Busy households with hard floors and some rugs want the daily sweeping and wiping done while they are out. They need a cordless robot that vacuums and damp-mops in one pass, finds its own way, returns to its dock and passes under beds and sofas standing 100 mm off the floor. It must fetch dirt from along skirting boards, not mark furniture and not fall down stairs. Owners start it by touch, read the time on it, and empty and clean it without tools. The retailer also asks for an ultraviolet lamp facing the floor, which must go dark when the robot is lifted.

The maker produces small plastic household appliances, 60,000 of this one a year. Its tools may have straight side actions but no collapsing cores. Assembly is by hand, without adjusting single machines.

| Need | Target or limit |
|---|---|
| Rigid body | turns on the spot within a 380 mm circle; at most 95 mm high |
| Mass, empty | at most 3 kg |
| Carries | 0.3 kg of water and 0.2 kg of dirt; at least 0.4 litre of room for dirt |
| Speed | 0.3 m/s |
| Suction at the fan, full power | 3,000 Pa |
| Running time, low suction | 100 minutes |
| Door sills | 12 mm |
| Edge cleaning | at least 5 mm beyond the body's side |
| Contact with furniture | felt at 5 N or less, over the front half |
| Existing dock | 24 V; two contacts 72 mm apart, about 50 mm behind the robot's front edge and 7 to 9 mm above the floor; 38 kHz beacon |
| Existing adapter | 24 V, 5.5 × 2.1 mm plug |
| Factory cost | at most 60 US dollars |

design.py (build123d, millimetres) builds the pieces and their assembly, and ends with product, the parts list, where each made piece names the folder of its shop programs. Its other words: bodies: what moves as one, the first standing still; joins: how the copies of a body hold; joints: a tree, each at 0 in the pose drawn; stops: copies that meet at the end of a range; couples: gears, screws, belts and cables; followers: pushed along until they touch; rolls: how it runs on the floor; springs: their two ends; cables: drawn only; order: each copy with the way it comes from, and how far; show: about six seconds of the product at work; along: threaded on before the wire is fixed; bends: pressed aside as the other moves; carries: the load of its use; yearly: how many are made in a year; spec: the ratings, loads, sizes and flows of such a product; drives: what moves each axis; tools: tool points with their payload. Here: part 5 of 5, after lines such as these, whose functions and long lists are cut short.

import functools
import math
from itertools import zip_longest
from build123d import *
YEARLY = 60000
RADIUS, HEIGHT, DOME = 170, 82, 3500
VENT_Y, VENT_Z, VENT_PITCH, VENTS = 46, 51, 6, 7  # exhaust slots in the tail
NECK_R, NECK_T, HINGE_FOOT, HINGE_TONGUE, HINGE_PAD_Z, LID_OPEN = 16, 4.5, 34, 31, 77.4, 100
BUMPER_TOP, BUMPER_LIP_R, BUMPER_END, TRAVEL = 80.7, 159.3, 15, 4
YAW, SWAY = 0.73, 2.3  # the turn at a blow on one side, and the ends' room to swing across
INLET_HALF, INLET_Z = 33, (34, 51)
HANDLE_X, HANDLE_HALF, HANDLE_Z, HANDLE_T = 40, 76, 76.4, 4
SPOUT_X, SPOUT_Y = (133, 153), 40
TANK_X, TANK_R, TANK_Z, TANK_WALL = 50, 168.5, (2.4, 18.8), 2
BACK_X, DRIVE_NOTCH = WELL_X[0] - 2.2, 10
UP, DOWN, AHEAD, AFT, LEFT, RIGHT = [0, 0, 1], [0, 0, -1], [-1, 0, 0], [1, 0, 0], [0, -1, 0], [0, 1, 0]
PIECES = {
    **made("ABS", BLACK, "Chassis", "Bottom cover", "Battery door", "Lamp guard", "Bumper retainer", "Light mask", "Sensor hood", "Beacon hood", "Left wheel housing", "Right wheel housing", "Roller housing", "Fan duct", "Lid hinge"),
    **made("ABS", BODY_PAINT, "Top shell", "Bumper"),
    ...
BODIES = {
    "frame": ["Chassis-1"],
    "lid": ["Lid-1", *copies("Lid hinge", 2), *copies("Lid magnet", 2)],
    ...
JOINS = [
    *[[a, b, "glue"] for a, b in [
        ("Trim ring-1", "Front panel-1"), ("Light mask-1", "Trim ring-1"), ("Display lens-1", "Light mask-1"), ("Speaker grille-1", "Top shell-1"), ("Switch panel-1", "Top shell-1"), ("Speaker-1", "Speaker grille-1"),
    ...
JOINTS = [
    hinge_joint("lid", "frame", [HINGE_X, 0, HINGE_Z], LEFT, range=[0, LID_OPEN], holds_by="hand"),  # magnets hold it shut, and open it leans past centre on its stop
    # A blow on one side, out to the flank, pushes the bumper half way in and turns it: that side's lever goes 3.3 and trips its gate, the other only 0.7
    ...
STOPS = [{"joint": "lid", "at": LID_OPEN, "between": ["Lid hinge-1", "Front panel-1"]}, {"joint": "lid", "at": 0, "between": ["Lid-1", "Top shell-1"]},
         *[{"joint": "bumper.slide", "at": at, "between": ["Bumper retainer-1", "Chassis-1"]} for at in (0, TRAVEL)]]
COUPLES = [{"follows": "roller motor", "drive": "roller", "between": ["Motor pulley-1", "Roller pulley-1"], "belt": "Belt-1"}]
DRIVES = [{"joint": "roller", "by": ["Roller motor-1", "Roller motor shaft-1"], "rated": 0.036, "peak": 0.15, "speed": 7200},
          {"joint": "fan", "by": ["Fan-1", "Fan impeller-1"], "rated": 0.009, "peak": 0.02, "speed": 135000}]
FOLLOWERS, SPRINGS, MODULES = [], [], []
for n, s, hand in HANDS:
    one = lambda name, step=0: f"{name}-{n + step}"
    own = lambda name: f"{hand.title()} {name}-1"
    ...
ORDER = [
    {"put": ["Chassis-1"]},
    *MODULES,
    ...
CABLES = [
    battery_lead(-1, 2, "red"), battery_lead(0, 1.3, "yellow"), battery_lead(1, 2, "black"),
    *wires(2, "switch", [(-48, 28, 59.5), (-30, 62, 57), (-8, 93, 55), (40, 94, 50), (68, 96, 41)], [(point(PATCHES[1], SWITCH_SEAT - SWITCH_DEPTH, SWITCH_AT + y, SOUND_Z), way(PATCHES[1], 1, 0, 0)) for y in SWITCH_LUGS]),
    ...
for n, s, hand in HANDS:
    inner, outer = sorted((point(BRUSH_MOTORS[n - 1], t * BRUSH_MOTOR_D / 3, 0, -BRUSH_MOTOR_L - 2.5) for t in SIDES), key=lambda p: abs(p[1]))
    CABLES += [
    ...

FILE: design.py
product = {
    "name": "Robot vacuum cleaner and mop",
    "yearly": YEARLY,
    "pieces": PIECES,
    "bodies": BODIES,
    "joins": JOINS,
    "joints": JOINTS,
    "stops": STOPS,
    "couples": COUPLES,
    "followers": FOLLOWERS,
    "springs": SPRINGS,
    "bends": [["Side bristle tuft-2", "Left gear case-1"]],  # a wheel that hangs right down presses aside the last millimetre of a tuft that has stopped under it
    "drives": DRIVES,
    "tools": [{"on": "Water tank-1", "at": [105, 0, sum(TANK_Z) / 2], "payload_kg": 0.3}, {"on": "Dust bin-1", "at": [HANDLE_X, 0, INLET_Z[0]], "payload_kg": 0.2}],
    "carries": [{"on": ["Water tank-1"], "newtons": 3}, {"on": ["Dust bin-1"], "newtons": 2}],
    "rolls": {"along": AHEAD, "wheels": [["left wheel", "Tyre-1"], ["right wheel", "Tyre-2"], ["caster roller", "Caster roller-1"]]},
    "cables": CABLES,
    "order": ORDER,
    "show": [
        {"light": True, "seconds": 0.3},
        {"move": {"roll": 450, "left brush": 1440, "right brush": 1440, "roller": 3600, "fan": 7200, "bin flap": 50}, "seconds": 3, "steady": True},
        {"move": {"bumper.slide": TRAVEL / 2, "bumper.turn": YAW, "bin flap": 0}, "seconds": 0.2},
        {"move": {"bumper.slide": TRAVEL, "bumper.turn": 0}, "seconds": 0.2},
        {"move": {"bumper.slide": 0, "roll": 380}, "seconds": 0.6},
        {"move": {"lid": LID_OPEN}, "seconds": 1},
        {"move": {"bin handle": 90}, "seconds": 0.4},
        {"move": {"bin": 60}, "seconds": 0.8},
    ],
    "spec": {
        "size": [2 * RADIUS, 2 * RADIUS, HEIGHT], "grams": 2665, "volts": 14.8, "watts": 17, "run_hours": 1.67,
        "flows": [{"of": "air", "bar": 0.03, "in": [BACK_X - 4, 0, sum(INLET_Z) / 2], "out": [sum(SPOUT_X) / 2, SPOUT_Y + 4, VENT_Z], "open": {"bin flap": 50}, "bore": 9}],
    },
}
